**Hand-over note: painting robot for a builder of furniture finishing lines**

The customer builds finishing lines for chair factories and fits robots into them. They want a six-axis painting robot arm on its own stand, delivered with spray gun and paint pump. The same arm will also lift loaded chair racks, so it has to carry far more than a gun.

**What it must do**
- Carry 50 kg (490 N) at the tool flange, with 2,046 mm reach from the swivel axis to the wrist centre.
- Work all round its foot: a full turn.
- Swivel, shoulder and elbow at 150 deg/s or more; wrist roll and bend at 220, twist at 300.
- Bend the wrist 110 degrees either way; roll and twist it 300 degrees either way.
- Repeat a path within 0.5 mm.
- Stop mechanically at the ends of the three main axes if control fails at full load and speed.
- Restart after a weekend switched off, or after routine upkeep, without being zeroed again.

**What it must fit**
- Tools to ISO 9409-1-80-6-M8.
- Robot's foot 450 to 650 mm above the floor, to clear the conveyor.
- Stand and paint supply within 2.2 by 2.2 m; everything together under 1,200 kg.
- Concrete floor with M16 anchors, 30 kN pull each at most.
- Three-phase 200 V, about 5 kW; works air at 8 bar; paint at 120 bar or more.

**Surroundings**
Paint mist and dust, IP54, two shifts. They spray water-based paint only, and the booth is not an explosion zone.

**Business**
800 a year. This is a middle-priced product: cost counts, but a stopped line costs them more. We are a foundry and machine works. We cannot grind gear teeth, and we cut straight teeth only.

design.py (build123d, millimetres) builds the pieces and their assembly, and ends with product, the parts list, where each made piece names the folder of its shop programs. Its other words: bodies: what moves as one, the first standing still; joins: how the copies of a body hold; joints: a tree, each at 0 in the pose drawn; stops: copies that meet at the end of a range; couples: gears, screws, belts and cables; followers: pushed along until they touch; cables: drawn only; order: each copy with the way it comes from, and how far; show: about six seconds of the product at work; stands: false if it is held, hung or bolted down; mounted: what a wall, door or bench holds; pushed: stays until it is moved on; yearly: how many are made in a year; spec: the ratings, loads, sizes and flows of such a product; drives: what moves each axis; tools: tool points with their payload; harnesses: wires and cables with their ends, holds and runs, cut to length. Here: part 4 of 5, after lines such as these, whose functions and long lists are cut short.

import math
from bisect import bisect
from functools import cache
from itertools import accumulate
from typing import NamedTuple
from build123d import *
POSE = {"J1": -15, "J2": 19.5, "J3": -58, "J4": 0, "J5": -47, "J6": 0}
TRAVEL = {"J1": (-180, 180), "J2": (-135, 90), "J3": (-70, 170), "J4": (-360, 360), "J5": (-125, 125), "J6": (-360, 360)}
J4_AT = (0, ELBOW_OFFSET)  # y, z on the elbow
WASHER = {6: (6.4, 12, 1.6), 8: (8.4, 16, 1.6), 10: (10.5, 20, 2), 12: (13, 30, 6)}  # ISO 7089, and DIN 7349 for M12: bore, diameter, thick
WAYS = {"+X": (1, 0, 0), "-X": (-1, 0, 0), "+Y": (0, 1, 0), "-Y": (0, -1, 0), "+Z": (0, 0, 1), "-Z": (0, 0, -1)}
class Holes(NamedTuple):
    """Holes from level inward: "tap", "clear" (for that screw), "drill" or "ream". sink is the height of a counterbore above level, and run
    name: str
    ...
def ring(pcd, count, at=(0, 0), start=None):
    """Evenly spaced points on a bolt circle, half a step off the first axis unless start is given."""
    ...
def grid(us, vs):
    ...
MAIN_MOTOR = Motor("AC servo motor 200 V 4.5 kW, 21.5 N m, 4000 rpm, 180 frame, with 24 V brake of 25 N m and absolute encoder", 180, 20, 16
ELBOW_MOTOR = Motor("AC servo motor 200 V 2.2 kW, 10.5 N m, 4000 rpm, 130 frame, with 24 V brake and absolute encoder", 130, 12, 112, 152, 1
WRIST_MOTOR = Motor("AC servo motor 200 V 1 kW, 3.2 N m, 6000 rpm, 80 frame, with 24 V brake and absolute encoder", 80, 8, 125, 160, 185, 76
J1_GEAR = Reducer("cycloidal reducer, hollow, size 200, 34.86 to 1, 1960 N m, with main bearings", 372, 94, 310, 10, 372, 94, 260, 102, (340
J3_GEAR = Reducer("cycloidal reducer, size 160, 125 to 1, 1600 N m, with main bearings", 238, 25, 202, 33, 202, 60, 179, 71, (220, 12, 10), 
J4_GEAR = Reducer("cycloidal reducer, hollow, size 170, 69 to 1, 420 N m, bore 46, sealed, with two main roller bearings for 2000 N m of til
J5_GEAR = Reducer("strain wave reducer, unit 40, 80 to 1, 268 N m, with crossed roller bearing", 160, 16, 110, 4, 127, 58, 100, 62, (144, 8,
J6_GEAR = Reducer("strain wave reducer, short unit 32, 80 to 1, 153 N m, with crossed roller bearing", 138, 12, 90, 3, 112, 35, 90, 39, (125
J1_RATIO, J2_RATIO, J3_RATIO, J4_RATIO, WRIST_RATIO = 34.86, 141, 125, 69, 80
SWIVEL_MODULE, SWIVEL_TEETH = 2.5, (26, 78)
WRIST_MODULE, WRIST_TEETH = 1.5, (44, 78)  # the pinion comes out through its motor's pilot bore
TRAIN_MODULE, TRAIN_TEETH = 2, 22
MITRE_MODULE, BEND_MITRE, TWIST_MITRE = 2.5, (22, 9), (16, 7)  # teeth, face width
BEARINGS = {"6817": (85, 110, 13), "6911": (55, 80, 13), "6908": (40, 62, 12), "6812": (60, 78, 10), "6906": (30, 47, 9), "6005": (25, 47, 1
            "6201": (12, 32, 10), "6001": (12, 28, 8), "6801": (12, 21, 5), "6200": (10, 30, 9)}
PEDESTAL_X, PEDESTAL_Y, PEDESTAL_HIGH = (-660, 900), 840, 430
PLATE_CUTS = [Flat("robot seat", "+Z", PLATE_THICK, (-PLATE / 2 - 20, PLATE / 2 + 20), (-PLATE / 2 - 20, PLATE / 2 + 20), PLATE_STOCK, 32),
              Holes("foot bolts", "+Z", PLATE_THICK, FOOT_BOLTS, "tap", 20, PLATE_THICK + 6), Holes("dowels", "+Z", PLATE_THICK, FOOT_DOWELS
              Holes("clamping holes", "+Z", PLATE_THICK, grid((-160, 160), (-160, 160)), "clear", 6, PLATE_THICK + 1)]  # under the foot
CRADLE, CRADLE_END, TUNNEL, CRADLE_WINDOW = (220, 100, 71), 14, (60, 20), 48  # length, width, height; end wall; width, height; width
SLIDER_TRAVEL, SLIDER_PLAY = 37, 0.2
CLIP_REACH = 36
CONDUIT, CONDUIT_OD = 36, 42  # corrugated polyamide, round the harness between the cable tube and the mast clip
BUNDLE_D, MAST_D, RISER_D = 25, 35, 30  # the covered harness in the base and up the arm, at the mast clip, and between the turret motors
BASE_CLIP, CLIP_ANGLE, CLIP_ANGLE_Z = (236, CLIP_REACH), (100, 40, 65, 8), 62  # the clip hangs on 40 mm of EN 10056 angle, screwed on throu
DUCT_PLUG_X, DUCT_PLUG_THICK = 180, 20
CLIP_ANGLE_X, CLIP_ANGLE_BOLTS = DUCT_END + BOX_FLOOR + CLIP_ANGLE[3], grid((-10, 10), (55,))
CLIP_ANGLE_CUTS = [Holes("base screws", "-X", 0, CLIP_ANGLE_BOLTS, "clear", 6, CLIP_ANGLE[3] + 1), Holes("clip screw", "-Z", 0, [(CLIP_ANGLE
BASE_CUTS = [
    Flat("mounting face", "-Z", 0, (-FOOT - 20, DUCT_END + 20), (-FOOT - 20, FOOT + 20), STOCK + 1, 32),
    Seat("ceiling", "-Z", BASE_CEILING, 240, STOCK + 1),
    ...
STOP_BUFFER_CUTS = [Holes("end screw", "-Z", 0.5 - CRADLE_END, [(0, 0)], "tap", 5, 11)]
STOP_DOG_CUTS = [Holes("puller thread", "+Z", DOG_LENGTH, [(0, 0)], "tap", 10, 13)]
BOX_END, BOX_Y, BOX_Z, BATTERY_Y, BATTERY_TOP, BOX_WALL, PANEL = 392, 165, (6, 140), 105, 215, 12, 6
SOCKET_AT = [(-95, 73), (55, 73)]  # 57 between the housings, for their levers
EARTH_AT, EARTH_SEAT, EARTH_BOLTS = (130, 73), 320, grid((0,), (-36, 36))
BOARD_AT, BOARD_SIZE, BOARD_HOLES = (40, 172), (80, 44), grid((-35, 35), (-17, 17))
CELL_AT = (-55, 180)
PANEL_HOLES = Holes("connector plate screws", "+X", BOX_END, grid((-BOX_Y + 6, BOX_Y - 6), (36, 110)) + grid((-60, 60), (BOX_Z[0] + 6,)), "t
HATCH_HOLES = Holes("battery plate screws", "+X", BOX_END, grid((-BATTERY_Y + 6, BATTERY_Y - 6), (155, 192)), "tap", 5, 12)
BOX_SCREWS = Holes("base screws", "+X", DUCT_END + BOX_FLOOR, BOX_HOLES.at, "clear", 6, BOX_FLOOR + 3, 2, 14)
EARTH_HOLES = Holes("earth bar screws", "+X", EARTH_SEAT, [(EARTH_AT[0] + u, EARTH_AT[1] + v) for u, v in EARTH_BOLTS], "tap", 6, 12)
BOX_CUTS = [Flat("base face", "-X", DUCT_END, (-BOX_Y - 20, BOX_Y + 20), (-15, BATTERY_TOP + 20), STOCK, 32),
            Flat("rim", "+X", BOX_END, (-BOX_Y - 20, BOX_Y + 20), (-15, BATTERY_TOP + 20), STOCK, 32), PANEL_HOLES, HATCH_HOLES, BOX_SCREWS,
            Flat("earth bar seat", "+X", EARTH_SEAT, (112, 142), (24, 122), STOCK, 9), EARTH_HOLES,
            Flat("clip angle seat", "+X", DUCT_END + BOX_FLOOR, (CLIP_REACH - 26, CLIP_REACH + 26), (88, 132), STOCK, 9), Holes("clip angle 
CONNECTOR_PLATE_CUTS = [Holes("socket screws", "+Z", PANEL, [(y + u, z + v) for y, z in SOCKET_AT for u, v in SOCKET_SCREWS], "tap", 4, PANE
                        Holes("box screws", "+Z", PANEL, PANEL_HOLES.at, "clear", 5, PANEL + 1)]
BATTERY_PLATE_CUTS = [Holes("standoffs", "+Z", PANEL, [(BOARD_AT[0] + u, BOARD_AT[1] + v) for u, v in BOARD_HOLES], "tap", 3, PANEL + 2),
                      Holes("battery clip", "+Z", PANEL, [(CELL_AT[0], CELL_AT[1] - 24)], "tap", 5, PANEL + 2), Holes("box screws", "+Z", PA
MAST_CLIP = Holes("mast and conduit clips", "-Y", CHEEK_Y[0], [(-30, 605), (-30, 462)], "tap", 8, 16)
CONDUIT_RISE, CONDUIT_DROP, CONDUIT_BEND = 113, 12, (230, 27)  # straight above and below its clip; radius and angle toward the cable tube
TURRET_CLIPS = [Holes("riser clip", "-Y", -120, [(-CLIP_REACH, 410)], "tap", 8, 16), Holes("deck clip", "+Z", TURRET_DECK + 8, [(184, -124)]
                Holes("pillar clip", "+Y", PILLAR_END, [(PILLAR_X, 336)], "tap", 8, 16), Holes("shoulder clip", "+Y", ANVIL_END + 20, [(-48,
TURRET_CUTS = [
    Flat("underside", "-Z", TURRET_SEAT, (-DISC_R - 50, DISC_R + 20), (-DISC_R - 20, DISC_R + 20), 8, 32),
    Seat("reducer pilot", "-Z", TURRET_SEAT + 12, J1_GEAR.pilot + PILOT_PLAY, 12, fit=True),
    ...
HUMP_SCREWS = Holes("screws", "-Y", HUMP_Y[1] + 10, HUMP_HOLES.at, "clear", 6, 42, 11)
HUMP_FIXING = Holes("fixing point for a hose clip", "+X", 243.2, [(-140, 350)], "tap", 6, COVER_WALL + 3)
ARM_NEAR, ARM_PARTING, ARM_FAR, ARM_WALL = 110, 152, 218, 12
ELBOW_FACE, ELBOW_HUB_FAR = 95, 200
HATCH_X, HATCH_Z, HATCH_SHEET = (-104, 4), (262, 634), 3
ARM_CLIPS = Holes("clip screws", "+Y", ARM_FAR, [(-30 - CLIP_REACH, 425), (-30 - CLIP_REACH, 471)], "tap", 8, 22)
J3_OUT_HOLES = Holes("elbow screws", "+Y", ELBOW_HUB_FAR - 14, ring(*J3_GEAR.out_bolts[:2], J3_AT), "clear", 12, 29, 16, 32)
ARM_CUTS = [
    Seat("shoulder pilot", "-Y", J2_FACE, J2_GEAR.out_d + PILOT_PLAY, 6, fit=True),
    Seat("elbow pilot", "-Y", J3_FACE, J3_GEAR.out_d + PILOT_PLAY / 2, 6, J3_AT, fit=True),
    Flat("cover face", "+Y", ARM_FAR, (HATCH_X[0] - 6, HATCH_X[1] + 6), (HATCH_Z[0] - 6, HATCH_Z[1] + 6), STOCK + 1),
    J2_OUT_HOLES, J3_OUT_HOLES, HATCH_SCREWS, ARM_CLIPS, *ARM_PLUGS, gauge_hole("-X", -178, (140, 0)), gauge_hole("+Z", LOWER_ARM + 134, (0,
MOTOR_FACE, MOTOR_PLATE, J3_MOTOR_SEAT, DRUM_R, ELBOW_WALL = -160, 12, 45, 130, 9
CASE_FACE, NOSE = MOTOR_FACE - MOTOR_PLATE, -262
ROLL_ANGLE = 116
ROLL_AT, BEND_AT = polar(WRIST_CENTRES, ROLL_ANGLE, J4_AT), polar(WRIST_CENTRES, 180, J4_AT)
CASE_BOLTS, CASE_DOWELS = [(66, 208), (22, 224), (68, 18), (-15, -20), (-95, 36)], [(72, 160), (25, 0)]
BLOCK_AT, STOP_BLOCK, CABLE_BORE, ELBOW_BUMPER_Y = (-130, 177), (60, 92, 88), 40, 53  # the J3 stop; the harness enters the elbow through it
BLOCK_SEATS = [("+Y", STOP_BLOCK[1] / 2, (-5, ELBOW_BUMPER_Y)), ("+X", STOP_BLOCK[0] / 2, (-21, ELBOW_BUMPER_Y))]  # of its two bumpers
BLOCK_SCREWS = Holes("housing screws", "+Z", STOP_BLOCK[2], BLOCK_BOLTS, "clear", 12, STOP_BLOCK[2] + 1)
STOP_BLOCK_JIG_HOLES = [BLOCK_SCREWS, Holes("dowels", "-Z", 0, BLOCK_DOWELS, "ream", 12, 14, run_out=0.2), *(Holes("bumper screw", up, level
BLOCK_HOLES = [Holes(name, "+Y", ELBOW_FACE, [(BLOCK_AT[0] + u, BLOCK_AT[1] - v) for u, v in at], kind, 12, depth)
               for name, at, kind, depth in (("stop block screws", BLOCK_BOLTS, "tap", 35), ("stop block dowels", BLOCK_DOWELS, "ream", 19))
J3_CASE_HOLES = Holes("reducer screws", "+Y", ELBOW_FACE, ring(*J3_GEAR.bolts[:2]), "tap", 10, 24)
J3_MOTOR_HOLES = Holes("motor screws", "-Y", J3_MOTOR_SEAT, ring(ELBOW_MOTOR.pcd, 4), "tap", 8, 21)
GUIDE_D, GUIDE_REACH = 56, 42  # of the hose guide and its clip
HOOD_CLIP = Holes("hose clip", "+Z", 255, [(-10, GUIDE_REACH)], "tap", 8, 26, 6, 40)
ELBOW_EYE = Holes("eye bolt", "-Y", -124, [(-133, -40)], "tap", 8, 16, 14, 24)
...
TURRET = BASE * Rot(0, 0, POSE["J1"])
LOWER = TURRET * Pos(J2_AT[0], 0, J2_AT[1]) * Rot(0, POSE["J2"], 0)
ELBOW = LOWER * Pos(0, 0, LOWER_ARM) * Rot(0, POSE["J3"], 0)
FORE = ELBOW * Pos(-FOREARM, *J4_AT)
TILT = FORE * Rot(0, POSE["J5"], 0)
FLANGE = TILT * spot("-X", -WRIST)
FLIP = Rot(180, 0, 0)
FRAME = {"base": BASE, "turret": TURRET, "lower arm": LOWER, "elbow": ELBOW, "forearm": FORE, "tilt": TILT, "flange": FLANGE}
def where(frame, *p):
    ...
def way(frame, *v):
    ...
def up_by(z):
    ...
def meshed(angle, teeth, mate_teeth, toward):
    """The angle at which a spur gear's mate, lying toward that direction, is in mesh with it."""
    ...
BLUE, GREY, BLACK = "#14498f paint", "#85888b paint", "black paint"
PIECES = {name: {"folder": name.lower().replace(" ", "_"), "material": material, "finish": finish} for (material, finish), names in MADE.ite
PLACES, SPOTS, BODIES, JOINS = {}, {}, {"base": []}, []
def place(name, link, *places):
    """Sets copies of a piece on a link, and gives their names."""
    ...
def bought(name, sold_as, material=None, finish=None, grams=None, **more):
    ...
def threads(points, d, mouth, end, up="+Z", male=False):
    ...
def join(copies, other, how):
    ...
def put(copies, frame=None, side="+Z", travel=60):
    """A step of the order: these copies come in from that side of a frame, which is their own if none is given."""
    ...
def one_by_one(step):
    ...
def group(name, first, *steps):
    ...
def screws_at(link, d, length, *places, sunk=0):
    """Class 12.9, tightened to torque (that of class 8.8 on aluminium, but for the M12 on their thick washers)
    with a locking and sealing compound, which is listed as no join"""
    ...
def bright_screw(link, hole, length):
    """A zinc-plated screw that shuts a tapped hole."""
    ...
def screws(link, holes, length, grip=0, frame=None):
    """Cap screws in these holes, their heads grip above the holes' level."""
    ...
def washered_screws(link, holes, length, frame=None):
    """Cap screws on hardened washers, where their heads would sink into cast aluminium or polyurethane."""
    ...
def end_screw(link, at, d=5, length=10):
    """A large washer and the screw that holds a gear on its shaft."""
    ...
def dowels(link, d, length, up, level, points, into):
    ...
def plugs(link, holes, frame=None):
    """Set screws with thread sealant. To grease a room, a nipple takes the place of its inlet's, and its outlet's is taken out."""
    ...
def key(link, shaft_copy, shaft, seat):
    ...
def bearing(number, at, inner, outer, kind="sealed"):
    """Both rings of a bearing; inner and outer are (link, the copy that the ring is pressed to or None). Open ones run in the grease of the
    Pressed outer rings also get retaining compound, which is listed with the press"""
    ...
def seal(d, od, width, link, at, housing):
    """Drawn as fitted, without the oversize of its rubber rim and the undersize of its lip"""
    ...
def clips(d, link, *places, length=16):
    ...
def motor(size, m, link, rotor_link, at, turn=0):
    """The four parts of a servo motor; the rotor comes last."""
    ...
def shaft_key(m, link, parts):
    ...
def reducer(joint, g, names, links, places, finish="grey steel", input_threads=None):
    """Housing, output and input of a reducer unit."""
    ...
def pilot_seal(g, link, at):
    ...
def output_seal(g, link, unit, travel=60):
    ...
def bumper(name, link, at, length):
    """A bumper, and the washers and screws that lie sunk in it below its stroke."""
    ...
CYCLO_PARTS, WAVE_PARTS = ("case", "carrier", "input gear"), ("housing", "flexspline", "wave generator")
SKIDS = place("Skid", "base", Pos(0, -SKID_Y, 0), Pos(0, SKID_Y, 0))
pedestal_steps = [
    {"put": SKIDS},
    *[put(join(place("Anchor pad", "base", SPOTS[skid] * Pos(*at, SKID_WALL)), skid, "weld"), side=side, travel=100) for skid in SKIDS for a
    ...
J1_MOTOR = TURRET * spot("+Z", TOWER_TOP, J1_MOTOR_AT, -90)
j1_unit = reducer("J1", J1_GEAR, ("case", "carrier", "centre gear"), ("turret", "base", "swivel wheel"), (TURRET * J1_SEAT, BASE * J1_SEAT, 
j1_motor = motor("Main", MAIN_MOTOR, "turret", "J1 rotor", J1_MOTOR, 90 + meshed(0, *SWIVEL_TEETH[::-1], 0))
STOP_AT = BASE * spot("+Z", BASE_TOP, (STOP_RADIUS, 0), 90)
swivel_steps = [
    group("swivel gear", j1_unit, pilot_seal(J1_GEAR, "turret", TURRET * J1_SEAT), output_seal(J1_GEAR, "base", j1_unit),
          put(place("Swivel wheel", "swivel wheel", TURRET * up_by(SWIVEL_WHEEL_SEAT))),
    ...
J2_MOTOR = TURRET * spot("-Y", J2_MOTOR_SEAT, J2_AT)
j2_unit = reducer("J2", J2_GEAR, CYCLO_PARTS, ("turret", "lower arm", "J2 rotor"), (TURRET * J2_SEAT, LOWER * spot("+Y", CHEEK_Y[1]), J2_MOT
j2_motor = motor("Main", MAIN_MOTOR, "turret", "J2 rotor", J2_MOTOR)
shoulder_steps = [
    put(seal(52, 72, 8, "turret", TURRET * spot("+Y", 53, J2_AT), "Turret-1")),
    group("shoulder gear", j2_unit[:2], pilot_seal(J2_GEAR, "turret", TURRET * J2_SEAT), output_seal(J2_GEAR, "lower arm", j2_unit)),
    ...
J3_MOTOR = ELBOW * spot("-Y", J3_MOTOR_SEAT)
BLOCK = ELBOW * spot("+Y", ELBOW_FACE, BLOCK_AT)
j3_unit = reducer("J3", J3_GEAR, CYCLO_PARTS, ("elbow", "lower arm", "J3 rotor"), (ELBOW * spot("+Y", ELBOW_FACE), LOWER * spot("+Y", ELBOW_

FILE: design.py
j3_motor = motor("Elbow", ELBOW_MOTOR, "elbow", "J3 rotor", J3_MOTOR)
elbow_steps = [
    group("elbow gear", j3_unit[:2], pilot_seal(J3_GEAR, "elbow", SPOTS[j3_unit[0]]), output_seal(J3_GEAR, "lower arm", j3_unit)),
    group("stop block", place("Stop block", "elbow", BLOCK), *[step for seat in BLOCK_SEATS for step in bumper("Elbow bumper", "elbow", BLOCK * spot(*seat, 180), 20)]),
    group("elbow", place("Elbow housing", "elbow", ELBOW),
          put(seal(38, 52, 7, "elbow", ELBOW * spot("+Y", 52), "Elbow housing-1")),
          put(["@elbow gear"], ELBOW, "+Y"), screws("elbow", J3_CASE_HOLES, 45, J3_GEAR.flange),
          dowels("elbow", 12, 30, "+Y", ELBOW_FACE - 18, BLOCK_HOLES[1].at, "Elbow housing-1"), put(["@stop block"], BLOCK), screws("elbow", BLOCK_SCREWS, 120, frame=BLOCK), plugs("elbow", ELBOW_PLUG),
          put(place(bought("Eye bolt M8", "eye bolt DIN580 M8, 140 kg, steel C15E, zinc-plated", "steel", "zinc steel", 55, threads=threads([(0, 0)], 8, 0, -13, male=True)), "elbow", ELBOW * spot("-Y", ELBOW_EYE.level, ELBOW_EYE.at[0], 135)))),
    put(["@elbow"], ELBOW, "-Y", 100), *washered_screws("lower arm", J3_OUT_HOLES, 45),
    group("elbow motor", j3_motor, shaft_key(ELBOW_MOTOR, "J3 rotor", j3_motor), put(j3_unit[2:], side="-Z", travel=70),
          screws_at("J3 rotor", 8, 60, J3_MOTOR * up_by(-ELBOW_MOTOR.shaft_length - 40) * FLIP)),
    put(["@elbow motor"], ELBOW, "-Y", 300), screws("elbow", J3_MOTOR_HOLES, 25, ELBOW_MOTOR.flange)]

# ---- J5 and J6, built on the bench; each mitre gear's z points at the apex of its cone
# Each grease room is filled with its own outlet open: in at the yoke, through the J5 reducer and the mitres in the head, and out under the head;
# in under the cheek, along the gear train, and out on top of it; in under the barrel, through the output mitres and the J6 reducer, and out at the tool flange.
SHAFTS, PINIONS = FORE * spot("+X", 0), FORE * spot("-X", 0)
BEND_GEAR = FORE * spot("-Y", 0, turn=180 / BEND_MITRE[0])
CROSS_TURN = 180 / TWIST_MITRE[0] - POSE["J5"]
IDLER_TURN = meshed(CROSS_TURN, TRAIN_TEETH, TRAIN_TEETH, 180)
LAY_TURN = meshed(IDLER_TURN, TRAIN_TEETH, TRAIN_TEETH, 180)
CROSS, LAY = TILT * spot("+Y", 0, turn=CROSS_TURN), TILT * spot("+Y", 0, LAY_AT, LAY_TURN)
IDLER = TILT * spot("+Y", -84, IDLER_AT, IDLER_TURN)
OUTPUT_GEAR = TILT * spot("+X", LAY_AT[0], turn=180 / TWIST_MITRE[0] - LAY_TURN)
J6_UNIT, YOKE, CHEEK_LID = TILT * spot("-X", J6_SEAT), TILT * spot("+Y", YOKE_SEAT), TILT * spot("-Y", TILT_CHEEK[1])
j5_unit = reducer("J5", J5_GEAR, WAVE_PARTS, ("forearm", "tilt", "bend gear"), (FORE * spot("+Y", J5_SEAT), TILT * spot("+Y", J5_SEAT), BEND_GEAR * FLIP * up_by(J5_SEAT)), BLUE)
j6_unit = reducer("J6", J6_GEAR, WAVE_PARTS, ("tilt", "flange", "output gear"), (J6_UNIT, J6_UNIT, OUTPUT_GEAR * FLIP * up_by(LAY_AT[0] - J6_SEAT)))
bought("Bore circlip 47", "bore circlip DIN 472 47 x 1.75, groove 49.5 x 1.85", "spring steel", "blackened steel", flexible=True)
bought("Shaft circlip 40", "shaft circlip DIN 471 40 x 1.75, groove 37.5 x 1.85", "spring steel", "blackened steel", flexible=True)


def shim(link, bore, od, at, side="-Z", travel=80):
    return put(place(bought(f"Shim {bore}", f"shim ring {bore} x {od} x {SHIM}, from a set of 0.1 to 0.9", "spring steel", "bright steel"), link, at), side=side, travel=travel)


def cross_shaft(link, at, housing_link, housing):
    """A cross mitre gear with its shim, its two bearings and its key."""
    gear = place("Cross mitre gear", link, at)
    return group(link, gear, shim(link, 25, 35, at * up_by(-36)), *[put(bearing("6005", at * up_by(z), (link, gear[0]), (housing_link, housing), "open"), side="-Z") for z in (-48, -60)],
                 key(link, gear[0], 16, CROSS_MITRE_CUTS[1]))


def shaft_tail(link, g, unit, spacer, shaft, output_link):
    """The second bearing of a wave generator's shaft, which floats in the output's bore. The end screw clamps all that sits on the shaft."""
    at = SPOTS[unit[2]] * up_by(TAIL_BEARING[g])
    return [put(place(spacer, link, SPOTS[unit[2]])), put(bearing("6200", at, (link, shaft), (output_link, None), "open")), *end_screw(link, at * up_by(BEARINGS["6200"][2]))]


def train_gear(link, at):
    return [put(place("Train gear", link, at * up_by(-84)), side="-Z"), *end_screw(link, at * up_by(-84) * FLIP)]


wrist_steps = [
    cross_shaft("cross shaft", CROSS, "forearm", "Wrist housing-1"), cross_shaft("lay shaft", LAY, "tilt", "Tilt body-1"),
    group("output gear", place("Output mitre gear", "output gear", OUTPUT_GEAR), shim("output gear", 30, 37, OUTPUT_GEAR * up_by(-24)),
          put(bearing("6906", OUTPUT_GEAR * up_by(-33), ("output gear", "Output mitre gear-1"), ("tilt", "Tilt body-1"), "open"), side="-Z"),
          key("output gear", "Output mitre gear-1", 14, OUTPUT_MITRE_CUTS[1])),
    group("tilt", place("Tilt body", "tilt", TILT),
          put(["@lay shaft"], TILT, "-Y", 90), put(join(place("Bore circlip 47", "tilt", TILT * spot("-Y", -60, LAY_AT)), "Tilt body-1", "snap")),
          put(["@output gear"], TILT, "-X"), put(j6_unit), *shaft_tail("output gear", J6_GEAR, j6_unit, "Output spacer", "Output mitre gear-1", "flange"),
          put(place("Nose ring", "tilt", J6_UNIT)), screws("tilt", NOSE_RING_CUTS[0], 30, frame=J6_UNIT),
          output_seal(J6_GEAR, "flange", j6_unit), put(place("Tool flange", "flange", FLANGE)), screws("flange", TOOL_FLANGE_CUTS[0], 16),
          *[plugs("tilt", holes) for holes in TILT_PLUGS], plugs("flange", TOOL_FLANGE_CUTS[3]), put(seal(65, 75, 7, "tilt", TILT * spot("-Y", TRUNNION_SEAL), "Tilt body-1")),
          dowels("tilt", 8, 30, "+Y", YOKE_SEAT - 16, YOKE_DOWELS, "Tilt body-1"), dowels("tilt", 4, 12, "-Y", TILT_CHEEK[1] + 6, CHEEK_DOWELS, "Tilt body-1")),
    group("twist shaft", place("Twist shaft", "twist shaft", SHAFTS),
          put(bearing("6201", SHAFTS * up_by(35), ("twist shaft", "Twist shaft-1"), ("bend tube", None)), side="-Z"),
          put(place("Twist mitre pinion", "twist shaft", PINIONS)),
          put(join(place(bought("Spring pin", "spring pin ISO 8752 4 x 18", "spring steel", "blackened steel"), "twist shaft", SHAFTS * spot("+X", -9, (0, TWIST_PIN))), "Twist shaft-1", "press"))),
    group("bend tube", place("Bend tube", "bend tube", SHAFTS), key("bend tube", "Bend tube-1", 28, BEND_TUBE_CUTS[0]),
          *[put(bearing("6801", SHAFTS * up_by(z), ("twist shaft", None), ("bend tube", "Bend tube-1"), "shielded"), side=side, travel=STEADY_DEPTH + 10) for z, side in zip(STEADY_BEARINGS, ("-Z", "+Z"))]),
    group("shafts", place("Bend mitre pinion", "bend tube", PINIONS),
          put(bearing("6908", SHAFTS * up_by(36), ("bend tube", "Bend mitre pinion-1"), ("forearm", "Wrist housing-1"))),
          put(join(place("Shaft circlip 40", "bend tube", SHAFTS * up_by(48)), "Bend mitre pinion-1", "snap")),
          put(["@bend tube"], FORE, "+X"), put(["@twist shaft"], FORE, "-X", 900)),
    group("bend gear", place("Bend mitre gear", "bend gear", BEND_GEAR), shim("bend gear", 40, 50, BEND_GEAR * up_by(-36)),
          put(bearing("6908", BEND_GEAR * up_by(-48), ("bend gear", "Bend mitre gear-1"), ("forearm", "Wrist housing-1"), "open"), side="-Z", travel=80),
          key("bend gear", "Bend mitre gear-1", 14, BEND_MITRE_CUTS[1])),
    group("idler", place("Idler gear", "idler", IDLER), put(bearing("6001", IDLER * up_by(2), ("tilt", None), ("idler", "Idler gear-1")))),
    group("cheek cover", place("Cheek cover", "tilt", CHEEK_LID), put(place("Idler post", "tilt", IDLER * up_by(-10))),
          put(["@idler"], TILT, "+Y"), *end_screw("tilt", IDLER * up_by(10), 5, 30)),
    group("wrist", place("Wrist housing", "forearm", FORE),
          put(["@shafts"], FORE, "+X", 200), put(place("Bearing sleeve", "forearm", SHAFTS), travel=860), shim("forearm", 50, 62, SHAFTS * up_by(SLEEVE_END), "+Z", 720),
          put(["@cross shaft"], FORE, "-Y"), put(join(place("Bore circlip 47", "forearm", FORE * spot("-Y", -60)), "Wrist housing-1", "snap")),
          put(["@bend gear"], FORE, "+Y"), put(j5_unit), screws("forearm", J5_CASE_HOLES, 30, J5_GEAR.flange),
          *shaft_tail("bend gear", J5_GEAR, j5_unit, "Bend spacer", "Bend mitre gear-1", "tilt"), plugs("forearm", WRIST_JIG_HOLES[2]),
          put(join(place("Seal sleeve", "forearm", FORE * spot("-Y", TRUNNION_ROOT)), "Wrist housing-1", "press")),
          output_seal(J5_GEAR, "tilt", j5_unit), put(["@tilt"], TILT, "-Y", 40),
          put(bearing("6812", FORE * spot("-Y", TRUNNION_BEARING), ("forearm", "Wrist housing-1"), ("tilt", None))),
          put(place("Yoke", "tilt", YOKE)), screws("tilt", YOKE_CUTS[2], 20, frame=YOKE), screws("tilt", YOKE_CUTS[3], 30, frame=YOKE), plugs("tilt", YOKE_CUTS[4], YOKE),
          *train_gear("cross shaft", CROSS), *train_gear("lay shaft", LAY),
          put(["@cheek cover"], TILT, "-Y"), screws("tilt", CHEEK_COVER_CUTS[3], 12, frame=CHEEK_LID))]

# ---- J4 and the three wrist motors
J4_UNIT, PLATE_AT = FORE * spot("+X", ROOT), ELBOW * spot("+X", CASE_FACE)
J4_MOTOR, J5_MOTOR = (ELBOW * spot("+X", MOTOR_FACE, at) for at in (ROLL_AT, BEND_AT))
J6_MOTOR = ELBOW * spot("+X", MOTOR_FACE + SPACER_LENGTH, J4_AT)

j4_unit = reducer("J4", J4_GEAR, ("case", "carrier", "input shaft"), ("forearm", "elbow", "roll wheel"), [J4_UNIT] * 3, BLUE, threads(ROLL_WHEEL_CUTS[0].at, 4, 53, 43))
j4_motor = motor("Wrist", WRIST_MOTOR, "elbow", "J4 rotor", J4_MOTOR, meshed(0, *WRIST_TEETH[::-1], ROLL_ANGLE))
j5_motor = motor("Wrist", WRIST_MOTOR, "elbow", "J5 rotor", J5_MOTOR, meshed(0, *WRIST_TEETH[::-1], 180))
j6_motor = motor("Wrist", WRIST_MOTOR, "elbow", "twist shaft", J6_MOTOR)


def motor_pinion(link, parts, teeth_outward):
    rotor, end = SPOTS[parts[-1]], up_by(-PINION_SEAT - PINION_LENGTH)
    return [put(place("Pinion spacer", link, rotor * up_by(-PINION_SEAT)), side="-Z"), shaft_key(WRIST_MOTOR, link, parts),
            put(place("Wrist pinion", link, rotor * (end if teeth_outward else up_by(-PINION_SEAT) * FLIP)), ELBOW, "-X"), *end_screw(link, rotor * end * FLIP, 6, 25)]


def wrist_screws():
    name = bought("Sems screw M6x35", "socket head screw M6 x 35 with captive washer, ISO 10644, class 10.9", "steel", "blackened steel", threads=threads([(0, 0)], 6, -4, WASHER[6][2] - 35, male=True))
    return put(place(name, "forearm", *[FORE * spot("+X", WRIST_JOINT + WRIST_FLANGE, at) for at in WRIST_BOLTS]), travel=ROOT - WRIST_JOINT + 40)


def wrist_motor_screws(at, length):
    return screws_at("elbow", WRIST_MOTOR.screw, length, *[at * spot("+Z", WRIST_MOTOR.flange, p) for p in ring(WRIST_MOTOR.pcd, 4)])


forearm_steps = [
    group("roll motor", j4_motor, *motor_pinion("J4 rotor", j4_motor, True)), group("bend motor", j5_motor, *motor_pinion("J5 rotor", j5_motor, False)),
    group("motor plate", place("Motor plate", "elbow", PLATE_AT),
          put(bearing("6906", ELBOW * spot("+X", CASE_FACE + 1, J4_AT), ("bend tube", "Bend tube-1"), ("elbow", "Motor plate-1"))),
          put(["@roll motor"], ELBOW, "+X"), wrist_motor_screws(J4_MOTOR, 20), put(["@bend motor"], ELBOW, "+X"), wrist_motor_screws(J5_MOTOR, 20)),
    group("twist motor", j6_motor, put(join(join(place(bought("Coupling", "servo clamp coupling 38 x 50, bores 12 and 19, 20 N m", "aluminium", "aluminium", 120), "twist shaft", J6_MOTOR * up_by(-62)),
                                                 j6_motor[-1], "clamp"), "Twist shaft-1", "clamp"), side="-Z")),
    group("gear case", place("Gear case", "elbow", ELBOW), put(seal(64, 80, 8, "elbow", ELBOW * spot("+X", J4_SEAT + 4, J4_AT), "Gear case-1"), travel=100), plugs("elbow", CASE_PLUG), plugs("elbow", CASE_JIG_HOLES[0]),
          dowels("elbow", 8, 32, "+X", CASE_FACE - 10, CASE_DOWELS, "Gear case-1")),  # they locate the motor plate, and slip into the elbow housing
    group("roll wheel", place("Roll wheel", "roll wheel", J4_UNIT * up_by(53)), put(seal(32, 42, 7, "roll wheel", SPOTS["Roll wheel-1"] * up_by(25), "Roll wheel-1"))),
    group("upper arm", place("Forearm", "forearm", FORE), dowels("forearm", 8, 20, "-X", WRIST_JOINT + 10, WRIST_DOWELS, "Forearm-1"), plugs("forearm", FOREARM_JIG_HOLES[0]),
          put(["@wrist"], FORE, "-X", 720), wrist_screws(),
          put(j4_unit, travel=240), screws("forearm", FOREARM_CUTS[2], 30, J4_GEAR.flange),
          output_seal(J4_GEAR, "elbow", j4_unit, 140), put(["@gear case"], ELBOW, "+X", 160), *washered_screws("elbow", J4_FIXED_HOLES, 30),
          put(["@roll wheel"], ELBOW, "+X", 120), screws("roll wheel", ROLL_WHEEL_CUTS[0], 35, frame=SPOTS["Roll wheel-1"]),
          key("bend tube", "Bend tube-1", 30, BEND_TUBE_CUTS[1]), put(place("Bend wheel", "bend tube", SHAFTS * up_by(TUBE_STEPS[1])), travel=90),
          put(["@motor plate"], ELBOW, "+X", 90), screws("elbow", PLATE_SCREWS._replace(sink=MOTOR_PLATE), 16, PLATE_GRIP),
          put(place("Motor spacer", "elbow", J6_MOTOR * up_by(-SPACER_LENGTH)), travel=220), put(["@twist motor"], ELBOW, "+X", 220), wrist_motor_screws(J6_MOTOR, 90)),
    put(["@upper arm"], ELBOW, "-X", 300), *[single for step in washered_screws("elbow", CASE_SCREWS, 55) for single in one_by_one(step)]]

# ---- connector box, battery, covers
PANEL_AT = BASE * spot("+X", BOX_END)
SOCKETS = [PANEL_AT * spot("+Z", PANEL, at) for at in SOCKET_AT]
BOARD = PANEL_AT * spot("-Z", -8, BOARD_AT)
CELL_CLIP = PANEL_AT * spot("-Z", 0, BATTERY_PLATE_CUTS[1].at[0], -90)
EARTH_BAR = BASE * spot("+X", EARTH_SEAT, EARTH_AT)
BASE_CLIP_AT = BASE * spot("-Z", CLIP_ANGLE_Z, BASE_CLIP, 90)
MAST_CLIP_AT, CONDUIT_CLIP, RISER_CLIP = (TURRET * spot("-Y", hole.level, at) for hole in (MAST_CLIP, TURRET_CLIPS[0]) for at in hole.at)
DECK_CLIP, PILLAR_CLIP, SHOULDER_CLIP = (TURRET * spot(hole.up, hole.level, hole.at[0], turn) for hole, turn in zip(TURRET_CLIPS[1:], (-30, 90, -30)))
GROMMET = BLOCK * up_by(STOP_BLOCK[2])
ARM_CLIP_AT = [LOWER * spot("+Y", ARM_FAR + HATCH_SHEET, at) for at in ARM_CLIPS.at]
HOOD_TIE_AT = ELBOW * spot("-Y", ELBOW_FACE - 34, HOOD_TIE.at[0], 90)
bought("Standoff", "hexagon standoff M3 x 8, male and female, brass", "brass", "brass", threads=threads([(0, 0)], 3, 0, -4, male=True) + threads([(0, 0)], 3, 8, 2))
conduit_clip, conduit_screw = clips(CONDUIT_OD, "turret", CONDUIT_CLIP)
closing_steps = [
    group("conduit", conduit_clip["put"], put(join(place(bought("Conduit", f"corrugated conduit, size {CONDUIT}, polyamide", "PA6", "black plastic", 40), "turret", CONDUIT_CLIP * Pos(CLIP_REACH, 0, CONDUIT_OD / 2 + 3.5)),
                                            f"Clip {CONDUIT_OD}-1", "clamp"), side="-Y", travel=CONDUIT_RISE + 15)),
    put(["@conduit"], CONDUIT_CLIP, travel=60), conduit_screw,
    put(place("Connector box", "base", BASE), side="+X"), screws("base", BOX_SCREWS, 20),
    put(place(bought("Earth bar", "brass earth terminal bar, 8 ways to 6 mm2", "brass", "brass"), "base", EARTH_BAR), travel=90), screws("base", EARTH_HOLES, 20, 10),
    # the arm harness is threaded now, and its plug, clips and grommet are closed round it
    put(place("Duct plug", "base", BASE * spot("+X", DUCT_PLUG_X))),
    group("base clip", place("Clip angle", "base", BASE * spot("+Z", CLIP_ANGLE_Z, (CLIP_ANGLE_X, CLIP_REACH), 180)), *clips(BUNDLE_D, "base", BASE_CLIP_AT, length=12)),
    put(["@base clip"], BASE, "+X", 180), screws("base", CLIP_ANGLE_CUTS[0], 25, frame=SPOTS["Clip angle-1"]),
    *clips(MAST_D, "turret", MAST_CLIP_AT), *clips(RISER_D, "turret", RISER_CLIP), *clips(BUNDLE_D, "turret", DECK_CLIP), *clips(BUNDLE_D, "turret", PILLAR_CLIP, SHOULDER_CLIP),
    *clips(BUNDLE_D, "lower arm", *ARM_CLIP_AT, length=20), *clips(BUNDLE_D, "elbow", HOOD_TIE_AT),
    put(join(place(bought("Grommet", f"slit rubber grommet with bend relief, for a bundle of {BUNDLE_D} in a {CABLE_BORE} bore", "rubber", "black rubber"), "elbow", GROMMET), "Stop block-1", "press"), travel=30),
    group("connector plate", place("Connector plate", "base", PANEL_AT),
          put(place(bought("Base socket", "heavy-duty connector, size 16 B with latches, four modules of 40 A and 10 A crimp contacts, 250 V", "aluminium", "#9a9c9e paint", 260), "base", *SOCKETS)),
          screws("base", CONNECTOR_PLATE_CUTS[0], 10, 4, PANEL_AT)),
    put(["@connector plate"], BASE, "+X"), screws("base", PANEL_HOLES, 16, PANEL),
    group("battery plate", place("Battery plate", "base", PANEL_AT),
          put(place("Standoff", "base", *[BOARD * spot("+Z", -8, at) for at in BOARD_HOLES])), put(place("Battery board", "base", BOARD)),
          screws_at("base", 3, 6, *[BOARD * spot("+Z", 1.6, at) for at in BOARD_HOLES]),
          put(place(bought("Battery clip", "rubber-lined P-clip DIN 3016, 26 x 18, for M5", "steel", "zinc steel"), "base", CELL_CLIP)), screws_at("base", 5, 8, CELL_CLIP * up_by(2.5)),
          put(join(place(bought("Battery", "lithium primary battery ER26500 3.6 V 8.5 Ah with lead", "steel", "#5a3a8a plastic", 55), "base", CELL_CLIP * spot("+Y", -25, (24, 16.5))), "Battery clip-1", "clamp"), side="-Z")),
    put(["@battery plate"], BASE, "+X"), screws("base", HATCH_HOLES, 16, PANEL),
    put(place("Turret cover", "turret", TURRET), side="-Y", travel=120), screws("turret", HUMP_SCREWS, 90), bright_screw("turret", HUMP_FIXING, 8),
    put(place("Rear cover", "elbow", ELBOW), side="+X", travel=300), screws("elbow", REAR_COVER_CUTS[0], 16),
    put(place("Rear lid", "elbow", ELBOW), side="-Y"), screws("elbow", LID_SCREWS, 30),
    put(place(bought("Supply plug", PIECES["Base socket"]["bought"], "aluminium", "#b4b6b8 paint", 420), "base", *[at * up_by(29) for at in SOCKETS]))]

# ---- paint gear
GUN = FLANGE * Pos(-BRACKET_THICK / 2, 0, GUN_AXIS)
PUMP = Pos(*PUMP_AT, 0)
EARTH_SEATS, LUG = [PUMP * spot("-Z", 425, PUMP_EARTH), *[spot("-Y", -PEDESTAL_Y - PUMP_PLATE_THICK, at) for at in PUMP_PLATE_CUTS[0].at]], 1
HOOD_CLIP_AT = ELBOW * spot("+Z", HOOD_CLIP.level, HOOD_CLIP.at[0], -90)
PUMP_NAME = "air-driven piston paint pump, 18 to 1, 40 cm3, 8 bar air, with its own regulator and relief valve"
pump_parts = [place(bought(f"Pump {part}", PUMP_NAME, material, finish, grams), "base", PUMP * Rot(0, 0, turn))[0] for part, material, finish, grams, turn in (
    ("frame", "aluminium", BLACK, 6000, 0), ("cylinder", "aluminium", "#a9c42c paint", 3000, 0), ("fluid section", "stainless steel", "stainless steel", 4500, 0), ("control head", "aluminium", "#2c3028 paint", 1500, -60))]
paint_steps = [
    dowels("flange", 8, 20, "+Z", -11, TOOL_DOWEL, "Tool flange-1"),
    group("gun", place("Gun adapter", "flange", FLANGE), put(join(place("Gun bracket", "flange", FLANGE * spot("+X", -BRACKET_THICK / 2)), "Gun adapter-1", "weld"), FLANGE),
          put(place(bought("Spray gun", "automatic air-assisted spray gun, 160 bar, air triggered", "stainless steel", "#3a3835 paint", 750, threads=threads([(y, 0) for y, _ in GUN_BOLTS], 8, 0, -13, "+X")), "flange", GUN), side="-X"),
          screws_at("flange", 8, 20, *[FLANGE * spot("+X", BRACKET_THICK / 2, at) for at in GUN_BOLTS])),
    put(["@gun"], FLANGE), *one_by_one(screws("flange", GUN_ADAPTER_CUTS[0], 20)),
    *clips(GUIDE_D, "elbow", HOOD_CLIP_AT), put(join(place("Hose guide", "elbow", HOOD_CLIP_AT * spot("+Y", 0, (GUIDE_REACH, GUIDE_RISE))), f"Clip {GUIDE_D}-1", "clamp"), travel=30),
    {"put": join(place(bought("Hose tie", "cable tie 7.6 x 550, nylon", "PA6", "white plastic", flexible=True), "forearm", FORE * Pos(TIE_X, 0, 0)), "Forearm-1", "tie"), "in_place": "tied"},
    put(place(bought("Air regulator", "air block: regulator, gauges and normally closed 3/2 solenoid valve 24 V 2 W, G1/4, 8 bar", "aluminium", "#c8c8c8 paint", 1400, threads=threads(grid((0,), (-40, 40)), 12, 0, 22, "+Y")), "base",
              Pos(REGULATOR_BOLTS[0][0], -PEDESTAL_Y, REGULATOR_BOLTS[0][1] + 40)), side="+Y"),
    screws_at("base", 12, 30, *[spot("-Y", -PEDESTAL_Y - PUMP_PLATE_THICK, at) for at in REGULATOR_BOLTS]),
    put(pump_parts, FLOOR, "-Y"), screws_at("base", 12, 30, *[spot("+Y", -PEDESTAL_Y, at) for at in PUMP_BOLTS]),
    screws_at("base", 6, 12, EARTH_SEATS[0] * up_by(LUG)), screws_at("base", 6, 12, *[at * up_by(LUG) for at in EARTH_SEATS[1:]])]
PIECES["Pump frame"]["threads"] = threads([(x - PUMP_AT[0], z) for x, z in PUMP_BOLTS], 12, PUMP_BACK, PUMP_BACK - 22, "-Y") + threads([(0, 0)], 20, 425, 450) + threads([(0, 0)], 20, 800, 775) + threads([PUMP_EARTH], 6, 425, 440)
PIECES["Pump fluid section"]["threads"] = threads([(0, 0)], 20, 425, 445, male=True)
PIECES["Pump control head"]["threads"] = threads([(0, 0)], 20, 800, 780, male=True)

TAPPED = {"Mounting plate": PLATE_CUTS, "Pump plate": PUMP_PLATE_CUTS, "Clip angle": CLIP_ANGLE_CUTS, "Base": BASE_CUTS, "Connector box": BOX_CUTS, "Connector plate": CONNECTOR_PLATE_CUTS, "Battery plate": BATTERY_PLATE_CUTS, "Turret": TURRET_CUTS, "Turret cover": [HUMP_FIXING],
          "Lower arm": ARM_CUTS, "Stop block": STOP_BLOCK_JIG_HOLES, "Stop dog": STOP_DOG_CUTS, "Stop buffer": STOP_BUFFER_CUTS, "Elbow housing": ELBOW_CUTS, "Gear case": GEAR_CASE_CUTS, "Motor plate": MOTOR_PLATE_CUTS, "Rear cover": REAR_COVER_CUTS,
          "Forearm": FOREARM_CUTS, "Wrist housing": WRIST_CUTS, "Tilt body": TILT_CUTS, "Yoke": YOKE_CUTS, "Cheek cover": CHEEK_COVER_CUTS,
          "Tool flange": TOOL_FLANGE_CUTS, "Bend mitre gear": BEND_MITRE_CUTS, "Cross mitre gear": CROSS_MITRE_CUTS, "Output mitre gear": OUTPUT_MITRE_CUTS}
for piece_name, piece_cuts in TAPPED.items():
    PIECES[piece_name]["threads"] = [t for f in piece_cuts if isinstance(f, Holes) and f.kind == "tap" for t in threads(f.at, f.size, f.level, f.level - sum(WAYS[f.up]) * f.depth, f.up)]


# ================================================================ joints and gearing
def hinge(name, on, moves, frame, axis="+Z"):
    joint = {"name": name, "type": "hinge", "on": on, "moves": moves, "at": where(frame), "axis": way(frame, *WAYS[axis])}
    return {**joint, "range": [end - POSE[name] for end in TRAVEL[name]]} if name in TRAVEL else joint


def spinner(link, on, frame):
    return hinge(link, on, link, frame)


def couple(follows, drive, ratio, follower, driver, **more):
    return {"follows": follows, "drive": drive, "ratio": ratio, "between": [follower, driver], **more}


JOINTS = [
    hinge("J1", "base", "turret", BASE * up_by(175)), hinge("J2", "turret", "lower arm", LOWER * Pos(0, 120, 0), "+Y"), hinge("J3", "lower arm", "elbow", ELBOW * Pos(0, 110, 0), "+Y"),
    hinge("J4", "elbow", "forearm", J4_UNIT), hinge("J5", "forearm", "tilt", FORE, "+Y"), hinge("J6", "tilt", "flange", FLANGE * up_by(-20)),
    spinner("swivel wheel", "turret", SPOTS["Swivel wheel-1"]), spinner("J1 rotor", "turret", J1_MOTOR), spinner("J2 rotor", "turret", J2_MOTOR), spinner("J3 rotor", "elbow", J3_MOTOR),
    spinner("roll wheel", "elbow", J4_UNIT), spinner("J4 rotor", "elbow", J4_MOTOR),
    spinner("bend gear", "forearm", BEND_GEAR * up_by(-42)), spinner("bend tube", "forearm", SHAFTS * up_by(42)), spinner("J5 rotor", "elbow", J5_MOTOR),
    spinner("output gear", "tilt", OUTPUT_GEAR * up_by(-28)), spinner("lay shaft", "tilt", LAY * up_by(-48)), spinner("idler", "tilt", IDLER),
    spinner("cross shaft", "forearm", CROSS * up_by(-48)), spinner("twist shaft", "forearm", SHAFTS * up_by(40)),
    {"name": "stop slider", "type": "slide", "on": "base", "moves": "stop slider", "at": where(STOP_AT, 0, 0, TUNNEL[1] / 2), "axis": way(STOP_AT, 1, 0, 0),
     "range": [-SLIDER_TRAVEL, SLIDER_TRAVEL]}]  # the dog pushes it across, so that it meets a buffer at J1 181 degrees each way, which gives 7 more
WRIST_STAGE = WRIST_TEETH[1] / WRIST_TEETH[0]
COUPLES = [  # the wrist is a differential: the J5 rotor also follows J4, and the cross shaft J5; each has its main driver only
    couple("swivel wheel", "J1", J1_RATIO, j1_unit[2], j1_unit[1], unit=True), couple("J1 rotor", "swivel wheel", -SWIVEL_TEETH[1] / SWIVEL_TEETH[0], "Swivel pinion-1", "Swivel wheel-1"),
    couple("J2 rotor", "J2", -J2_RATIO, j2_unit[2], j2_unit[1], unit=True), couple("J3 rotor", "J3", J3_RATIO, j3_unit[2], j3_unit[1], unit=True),
    couple("roll wheel", "J4", J4_RATIO + 1, j4_unit[2], j4_unit[0], unit=True), couple("J4 rotor", "roll wheel", -WRIST_STAGE, "Wrist pinion-1", "Roll wheel-1"),
    couple("bend gear", "J5", WRIST_RATIO, j5_unit[2], j5_unit[1], unit=True), couple("bend tube", "bend gear", 1, "Bend mitre pinion-1", "Bend mitre gear-1"),
    couple("J5 rotor", "bend tube", -WRIST_STAGE, "Wrist pinion-2", "Bend wheel-1"),
    couple("output gear", "J6", WRIST_RATIO, j6_unit[2], j6_unit[1], unit=True), couple("lay shaft", "output gear", -1, "Cross mitre gear-2", "Output mitre gear-1"),
    couple("idler", "lay shaft", -1, "Idler gear-1", "Train gear-2"), couple("cross shaft", "idler", -1, "Train gear-1", "Idler gear-1"),
    couple("twist shaft", "cross shaft", 1, "Twist mitre pinion-1", "Cross mitre gear-1")]
DRIVES = [{"joint": joint, "by": [parts[0], parts[-1]], "rated": rated, "peak": peak, "speed": speed, "brake": True, **more} for joint, parts, rated, peak, speed, more in (
    ("J1", j1_motor, 1790, 4900, 170, {}), ("J2", j2_motor, 2570, 7200, 170, {}), ("J3", j3_motor, 1110, 3300, 170, {}),
    ("J4", j4_motor, 206, 519, 250, {}), ("J5", j5_motor, 268, 675, 250, {"with": "J4"}), ("J6", j6_motor, 153, 395, 350, {"with": "J4"}))]  # the J6 motor turns with J5 too

# ================================================================ wiring
# The cabinet is left out. Its rails reach the base through the two supply cables:
#   200 V three-phase from six servo amplifiers: J1 and J2 26 A (73 A peak), J3 13 A (38 A), J4 to J6 6 A (17 A); power socket, one M23 or M17 plug a motor
#   protective earth from the power socket's frame to the earth bar in the connector box, and from there to each motor
#   24 V 5 A from six brake relays, 1.2 A or less a brake; same socket and plugs. The brakes are spring-applied.
#   5 V 1.2 A and a serial pair for each absolute encoder; encoder socket, one M12 plug a motor.
#   Each screen's drain wire has its own contact at both ends, and goes on to the amplifier's frame; the socket's frame is earthed to the bar.
#   3.6 V from the battery in the connector box, through the battery board and the third pair of each encoder cable, keeps the turn counts while the cabinet is off
# The cabinet's two-channel stop circuit opens the contactors ahead of the amplifiers, drops the brake relays and the 24 V trigger valve, which shuts the gun.
# Its breaker, the amplifiers' overload trips and a fuse in each low-voltage rail protect these wires.
# Every plug's gland seals on one PUR-jacketed cable. The motor cables lose their jackets in a boot under the mast clip, so that their cores can twist through J1,
# and the encoder cables theirs in the connector box.
AXES = {"J1": (j1_motor, MAIN_MOTOR, 18), "J2": (j2_motor, MAIN_MOTOR, 21), "J3": (j3_motor, ELBOW_MOTOR, 9),  # with the lasting A at full payload
        "J4": (j4_motor, WRIST_MOTOR, 4), "J5": (j5_motor, WRIST_MOTOR, 4), "J6": (j6_motor, WRIST_MOTOR, 4)}
MOTOR_CABLES, BRAKE_MM2 = {MAIN_MOTOR: (4, 11.4, 1.2), ELBOW_MOTOR: (2.5, 9.6, 0.8), WRIST_MOTOR: (0.75, 7.6, 0.4)}, 0.34  # mm2, diameter, brake A
POWER_CORES = (("U", "red"), ("V", "white"), ("W", "black"), ("PE", "green-yellow"), ("BRAKE+", "brown"), ("BRAKE-", "blue"))
ENCODER_CORES = (("5V", "red", 0.2), ("0V", "black", 0.2), ("DATA+", "green", 0.02), ("DATA-", "yellow", 0.02), ("SCREEN", "grey", 0))
ENCODER_PINS, ENCODER_MM2, ENCODER_D = (1, 2, 3, 4, 8), 0.25, 6.1


class Core(NamedTuple):
    """One core of a cable, from its contact in the connector box to its pin at the motor."""
    net: str
    contact: str
    pin: int
    mm2: float
    colour: str
    amps: float


def motor_cores(row, axis):
    _, m, amps = AXES[axis]
    mm2, _, brake = MOTOR_CABLES[m]
    return [Core(net if net == "PE" else f"{axis} {net}", f"earth.{row + 1}" if net == "PE" else f"power.{6 * row + k + 1}", k + 1,
                 mm2 if k < 4 else BRAKE_MM2, colour, (amps, amps, amps, 0, brake, brake)[k]) for k, (net, colour) in enumerate(POWER_CORES)]


def encoder_cores(row, axis):
    return ([Core(f"{axis} {net}", f"encoders.{6 * row + k + 1}", ENCODER_PINS[k], ENCODER_MM2, colour, amps) for k, (net, colour, amps) in enumerate(ENCODER_CORES)] +
            [Core(net, f"battery.{2 * row + k + 1}", 5 + k, ENCODER_MM2, colour, 0.01) for k, (net, colour) in enumerate(((f"BAT_{axis}", "orange"), ("GND", "violet")))])


def arm_cables():
    """The twelve jacketed cables, and their cores from the jackets' ends on."""
    cables, wires = [], []
    for row, (axis, (_, m, _)) in enumerate(AXES.items()):
        mm2, d, _ = MOTOR_CABLES[m]
        for name, kind, size, cores in (("motor", f"4x{mm2} robot cable with brake pair, PTFE cores", d, motor_cores(row, axis)), ("encoder", f"6x{ENCODER_MM2} screened robot cable", ENCODER_D, encoder_cores(row, axis))):
            cables.append({"kind": kind, "d": size, "from": f"{name} jackets", "to": f"{axis} {name}",
                           "cores": [[c.net, str(8 * row + c.pin), str(c.pin), f"{c.colour} {c.mm2} mm2", c.amps] for c in cores]})
            wires += [[c.net, c.contact, f"{name} jackets.{8 * row + c.pin}", f"{c.mm2} mm2 PTFE flex {c.colour}", c.amps] for c in cores]
    return {"cables": cables, "wires": wires}


def jackets_end(link, at, along):
    return {"by": "strip", "body": link, "at": where(FRAME[link], *at), "along": way(FRAME[link], *WAYS[along])}


def socket_back(k):
    """The crimp contacts behind a base socket: a row for each axis, of six for power and five for the encoders."""
    pins = {str(6 * row + column + 1): where(SOCKETS[k], 8 * row - 20, 5 * column - 12.5, -14) for row in range(6) for column in range(len((POWER_CORES, ENCODER_CORES)[k]))}
    return {"on": f"Base socket-{k + 1}", "by": "ferrule", "at": where(SOCKETS[k], 0, 0, -14), "out": way(SOCKETS[k], 0, 0, -1), "pins": pins}


def earth_ways(middle):
    return {"on": "Earth bar-1", "by": "ferrule", "at": where(EARTH_BAR, 0, middle, 10), "out": way(EARTH_BAR), "row": way(EARTH_BAR, 0, 1, 0), "pitch": 8}


def motor_plug(axis, k):
    parts, m = AXES[axis][:2]
    at, (mouth, out, _) = SPOTS[parts[0]], motor_sockets(m)[k]
    return {"on": parts[2 if k or m is WRIST_MOTOR else 1], "by": "M12 8" if k else "M17 6" if m is WRIST_MOTOR else "M23 6", "at": where(at, *mouth), "out": way(at, *WAYS[out]), "keyed": f"insert coded for {axis}"}


def clip_hold(d, at):
    clip = next(name for name, spot_ in SPOTS.items() if spot_ is at)
    return {"by": clip, "after": clip, "at": where(at, CLIP_REACH, 0, d / 2 + 3.5), "along": way(at, 0, 1, 0)}


def earth_lug(k, piece, out):
    return {"on": piece, "by": "ring M6", "at": where(EARTH_SEATS[k]), "out": list(WAYS[out]), "row": way(EARTH_SEATS[k])}


def earth_lead(name, after, start, length, end, *points):
    return {"name": name, "after": after, "ends": {"start": start, "end": end}, "runs": [run("start", length, "end", *points, cover=None)], "wires": [["PE", "start.1", "end.1", "6 mm2 flex green-yellow"]]}


def socket_frame(k):
    return {"on": f"Base socket-{k + 1}", "by": "ferrule", "at": where(SOCKETS[k], 37, 10, -14), "out": way(SOCKETS[k], 0, 0, -1)}


def run(start, length, end, *points, cover="sleeve"):
    return {"via": [start, length, *[where(*p) for p in points], end], **({"cover": cover} if cover else {})}


def supply_cable(k, name, kind, amps, length, *points):
    plug = SOCKETS[k] * up_by(29 + 172)
    return {"name": name, "runs": [run("plug", length, "cabinet", *[(BASE, *p) for p in points[:-1]], cover=None)], "cables": [{"kind": kind, "d": 22, "from": "plug", "to": "cabinet", "amps": amps}],
            "ends": {"plug": {"on": f"Base socket-{k + 1}", "drawn": f"Supply plug-{k + 1}", "by": "heavy-duty", "at": where(plug), "out": way(plug), "keyed": "coding pins"},
                     "cabinet": {"by": "open", "at": where(BASE, *points[-1]), "out": way(BASE, -1, -1, 0)}}}


def port(name, by="fitting"):
    piece, up, level, at, _ = PORTS[name]
    return {"on": f"{piece}-1", "by": by, "at": where(PLACES[piece][0], *point(up, level, at)), "out": way(PLACES[piece][0], *WAYS[up])}


def open_end(at, out):
    return {"by": "open", "at": list(at), "out": list(WAYS[out])}


def into_sleeve(dx, dz):
    """The hose goes on unbroken to the gun, inside the sleeve that is drawn for all three"""
    return open_end((SLEEVE_MOUTH[0] + dx, SLEEVE_MOUTH[1], SLEEVE_MOUTH[2] + dz), "-Y")


def line_of(name, kind, d, start, length, end, *points, **more):
    return {"name": name, "ends": {"start": start, "end": end}, "runs": [["start", length, *map(list, points), "end"]], "cables": [{"kind": kind, "d": d, "from": "start", "to": "end", **more}]}


SLEEVE_MOUTH = (960, -600, 330)
HARNESSES = [
    {"name": "Arm harness", "after": "Earth bar-1",
     "ends": {"power": socket_back(0), "encoders": socket_back(1), "battery": {"board": "Battery board-1", "ref": "J3"}, "earth": earth_ways(-8),
              "encoder jackets": jackets_end("base", (285, 5, 45), "-X"), "motor jackets": jackets_end("turret", (6, -33, 580), "+Z"),
              **{f"{axis} {name}": motor_plug(axis, k) for axis in AXES for k, name in enumerate(("motor", "encoder"))}},
     "holds": {"base": clip_hold(BUNDLE_D, BASE_CLIP_AT), "mast": clip_hold(MAST_D, MAST_CLIP_AT), "riser": clip_hold(RISER_D, RISER_CLIP),
               **{name: clip_hold(BUNDLE_D, at) for name, at in zip(("deck", "pillar", "shoulder", "arm 1", "arm 2", "hood"), (DECK_CLIP, PILLAR_CLIP, SHOULDER_CLIP, *ARM_CLIP_AT, HOOD_TIE_AT))},
               "elbow": {"by": "Grommet-1", "after": "Grommet-1", "at": where(GROMMET), "along": way(GROMMET)}},
     "runs": [run("power", 212, "base", cover="ties"), run("encoders", 120, "encoder jackets", (BASE, 338, 44, 56), cover="ties"), run("earth", 262, "base", (BASE, 362, 95, 62), (BASE, 310, 45, 45), cover="ties"),
              run("battery", 195, "encoder jackets", (BASE, 335, 25, 130), (BASE, 325, 8, 66), cover="spiral"), run("encoder jackets", 50, "base", cover="shrink"),
              # J1 twists the 550 mm that stand upright between the base and the mast clip. There the cores lie loose and greased in a sleeve,
              # which turns freely inside the base, the cable tube and the conduit
              run("base", 775, "motor jackets", (BASE, 120, 0, 36), (BASE, 25, 0, 52), (BASE, 0, 0, 130), (TURRET, 2, -6, 320), (TURRET, 6, -34, 420), (TURRET, 6, -36, 500)),
              run("motor jackets", 25, "mast", cover="shrink"),
              run("mast", 440, "riser", (TURRET, 5, -60, 665), (TURRET, 0, -140, 670), (TURRET, 0, -165, 580)),
              run("mast", 325, "J1 motor", (TURRET, -4, -50, 675), (TURRET, -30, -100, 690), (TURRET, -35, -128, 645), (TURRET, 0, -114, 611), cover=None), run("mast", 130, "J1 encoder", cover=None),
              run("riser", 410, "J2 motor", (TURRET, -8, -165, 335), (TURRET, -32, -220, 345), (TURRET, -40, -200, 400), cover=None), run("riser", 215, "J2 encoder", cover=None),
              run("riser", 275, "deck", (TURRET, 50, -148, 350), (TURRET, 154, -162, 318)),
              run("deck", 455, "pillar", (TURRET, 240, 10, 303), (TURRET, 225, 170, 302)), run("pillar", 170, "shoulder"),
              run("shoulder", 735, "arm 1", (LOWER, -20, 270, 60)), run("arm 1", 46, "arm 2"), run("arm 2", 880, "elbow", (LOWER, -60, 400, 660), (ELBOW, -110, 420, 120)),
              run("elbow", 310, "hood", (ELBOW, -133, 95, 177), (ELBOW, -80, 32, 180)),
              run("hood", 622, "J3 motor", (ELBOW, 200, 45, 130), (ELBOW, 205, -20, -70), (ELBOW, 130, -75, -130), cover=None), run("hood", 722, "J3 encoder", (ELBOW, 225, 45, 140), (ELBOW, 230, -50, -70), (ELBOW, 115, -120, -115), cover=None),
              run("hood", 210, "J4 motor", (ELBOW, 110, 50, 198), (ELBOW, 140, 12, 195), cover=None), run("hood", 310, "J4 encoder", (ELBOW, 130, 50, 200), (ELBOW, 175, -10, 198), cover=None),
              run("hood", 290, "J5 motor", (ELBOW, 130, 35, 180), (ELBOW, 165, -40, 155), cover=None), run("hood", 402, "J5 encoder", (ELBOW, 150, 35, 190), (ELBOW, 195, -60, 165), cover=None),
              run("hood", 295, "J6 motor", (ELBOW, 180, 45, 190), (ELBOW, 215, 30, 145), cover=None), run("hood", 365, "J6 encoder", (ELBOW, 200, 35, 200), (ELBOW, 235, 0, 150), cover=None)],
     **arm_cables()},
    {"name": "Battery lead", "after": "Battery-1", "runs": [run("cell", 65, "board", cover=None)],
     "ends": {"cell": {"on": "Battery-1", "by": "lead", "at": where(BASE, BOX_END - 16.5, CELL_AT[0] + 25, CELL_AT[1]), "out": [0, 1, 0], "row": [0, 0, 1], "pitch": 3}, "board": {"board": "Battery board-1", "ref": "J1"}},
     "wires": [["CELL_A", "cell.1", "board.1", "AWG24 red", 0.01], ["GND", "cell.2", "board.2", "AWG24 black", 0.01]]},
    earth_lead("Earth lead", "Earth bar-1", socket_frame(0), 300, earth_ways(28), (BASE, 345, -30, 105), (BASE, 345, 60, 118)),
    earth_lead("Screen earth lead", "Earth bar-1", socket_frame(1), 120, earth_ways(20), (BASE, 345, 85, 100), (BASE, 368, 118, 105)),
    # The pump, and the gun through the paint hose's braid, are earthed to the pedestal, and the pedestal to the works' earth.
    earth_lead("Pump earth lead", "Pump frame-1", earth_lug(0, "Pump frame-1", "+X"), 195, earth_lug(2, "Pump plate-1", "+Z")),
    earth_lead("Works earth lead", "Pump frame-1", earth_lug(1, "Pump plate-1", "-Z"), 190, open_end((1010, -880, 10), "+Z")),
    supply_cable(0, "Power cable", "servo power cable", 21, 335, (720, -92, 62), (880, -10, -8)),
    supply_cable(1, "Encoder cable", "encoder trunk cable", 1.2, 335, (720, 60, 62), (880, 140, -8)),
    line_of("Suction hose", "black PE hose", 19, port("suction"), 210, open_end((1100, PUMP_AT[1], 12), "-X")),  # from the paint pail
    line_of("Paint hose", "grey PTFE hose, 200 bar, earthed braid", 12, port("paint"), 730, into_sleeve(8, -6), (845, -935, 430), (865, -872, 490), (1010, -875, 480), (1058, -820, 440), (1000, -720, 345)),
    line_of("Pump air hose", "black rubber hose", 14, port("pump air"), 820, open_end((935, -1060, 60), "+Z"), (880, -895, 640), (880, -915, 450), (900, -975, 270)),  # from the shop's main
    line_of("Block air hose", "black PU hose", 10, port("air in"), 690, open_end((1010, -790, 60), "+Z"), (1005, -810, 600)),  # from the shop's main
    line_of("Valve hose", "white PU hose", 8, port("to valve"), 185, port("at valve")),
    line_of("Atomising air hose", "white PU hose", 8, port("atomising air"), 450, into_sleeve(0, 10), (985, -775, 560), (965, -730, 390)),
    line_of("Trigger air hose", "white PU hose", 6, port("trigger air"), 380, into_sleeve(-11, -3), (960, -745, 540), (945, -710, 380)),
    line_of("Valve cable", "2x0.5 cable", 5, port("coil", "lead"), 565, open_end((945, -815, 60), "+Z"), (955, -820, 530), amps=0.1)]  # from the cabinet


def hose(d, finish, *points):
    """A hose through points (link, x, y, z), each in the frame of its link."""
    line = [Vector(where(FRAME[link], *p)) for link, *p in points]
    return {"d": d, "finish": finish, "through": [[link, list(at), [round(c, 3) for c in (after - before).normalized()]]
                                                  for (link, *_), before, at, after in zip(points, line[:1] + line, line, line[1:] + line[-1:])]}


# The sleeve round the paint, atomising air and trigger air hoses. Only the gun and the tie hold it. It slides through the guide on the elbow,
# so that the bow behind the arm pays out the 180 mm that a full turn of J4 takes, and its weight draws them back.
CABLES = [
    hose(HOSE_D, "#8d8574 plastic", ("flange", -27, 6, GUN_AXIS), ("flange", -27, -50, 188), ("tilt", -325, -15, 130), ("tilt", -262, -5, 175), ("tilt", -187, 0, 180), ("tilt", -93, 0, 146),
         ("forearm", -20, 0, 76), ("forearm", 80, 0, 70), ("forearm", TIE_X, 0, 73), ("forearm", 320, 0, 74), ("elbow", -546, 0, 195), ("elbow", -343, 0, 226), ("elbow", -190, 0, 274),
         ("elbow", HOOD_CLIP.at[0][0], 0, HOOD_CLIP.level + GUIDE_RISE), ("elbow", 128, 0, 292), ("elbow", 244, 5, 286), ("elbow", 325, 70, 256), ("elbow", 300, 180, 170), ("elbow", 130, 285, 40), ("lower arm", 20, 300, 700),
         ("lower arm", 150, 305, 500), ("turret", 308, 300, 686), ("turret", 345, 330, 400), ("base", 500, 330, 40), ("base", 760, 380, 4), ("base", 895, 345, 8), ("base", 960, 240, -50), ("base", 960, -200, -230),
         ("base", SLEEVE_MOUTH[0], SLEEVE_MOUTH[1], SLEEVE_MOUTH[2] - BASE.position.Z))]

def copies(name, piece):
    return [at * piece for at in PLACES[name]]


if __name__ == "__main__":
    assembly = Compound(children=[
        *copies("Skid", make_skid()),  # Skid
        *copies("Anchor pad", make_anchor_pad()),  # Anchor pad
        *copies("Pedestal web", make_pedestal_web()),  # Pedestal web
        *copies("Pedestal stiffener", make_pedestal_stiffener()),  # Pedestal stiffener
        *copies("Pedestal top", make_pedestal_top()),  # Pedestal top
        *copies("Pedestal side", make_pedestal_side()),  # Pedestal side
        *copies("Mounting plate", make_mounting_plate()),  # Mounting plate
        *copies("Pump plate", make_pump_plate()),  # Pump plate
        *copies("J1 reducer case", cyclo_case(J1_GEAR)),  # J1 reducer case
        *copies("J1 reducer carrier", cyclo_carrier(J1_GEAR, 92.2)),  # J1 reducer carrier
        *copies("J1 reducer centre gear", make_j1_reducer_centre_gear()),  # J1 reducer centre gear
        *copies("Main motor stator", motor_stator(MAIN_MOTOR)),  # Main motor stator
        *copies("Main motor brake", motor_brake(MAIN_MOTOR)),  # Main motor brake
        *copies("Main motor encoder", motor_encoder(MAIN_MOTOR)),  # Main motor encoder
        *copies("Main motor rotor", motor_rotor(MAIN_MOTOR)),  # Main motor rotor
        *copies("O-ring 305x3", o_ring(305, 3)),  # O-ring 305x3
        *copies("O-ring 140x3", o_ring(140, 3)),  # O-ring 140x3
        *copies("Swivel wheel", make_swivel_wheel()),  # Swivel wheel
        *copies("Screw M8x30", cap_screw(8, 30)),  # Screw M8x30
        *copies("Bearing 6817 inner ring", bearing_ring("6817", True)),  # Bearing 6817 inner ring
        *copies("Bearing 6817 outer ring", bearing_ring("6817", False)),  # Bearing 6817 outer ring
        *copies("Base", make_base()),  # Base
        *copies("Set screw M10x10", set_screw(10, 10)),  # Set screw M10x10
        *copies("Dowel 12x30", dowel(12, 30)),  # Dowel 12x30
        *copies("Stop cradle", make_stop_cradle()),  # Stop cradle
        *copies("Screw M12x70", cap_screw(12, 70)),  # Screw M12x70
        *copies("Stop slider", make_stop_slider()),  # Stop slider
        *copies("Stop buffer", make_stop_buffer()),  # Stop buffer
        *copies("Turret", make_turret()),  # Turret
        *copies("Lip seal 70x90x10", lip_seal(70, 90, 10)),  # Lip seal 70x90x10
        *copies("Stop dog", make_stop_dog()),  # Stop dog
        *copies("Screw M12x80", cap_screw(12, 80)),  # Screw M12x80
        *copies("Screw M16x45", cap_screw(16, 45)),  # Screw M16x45
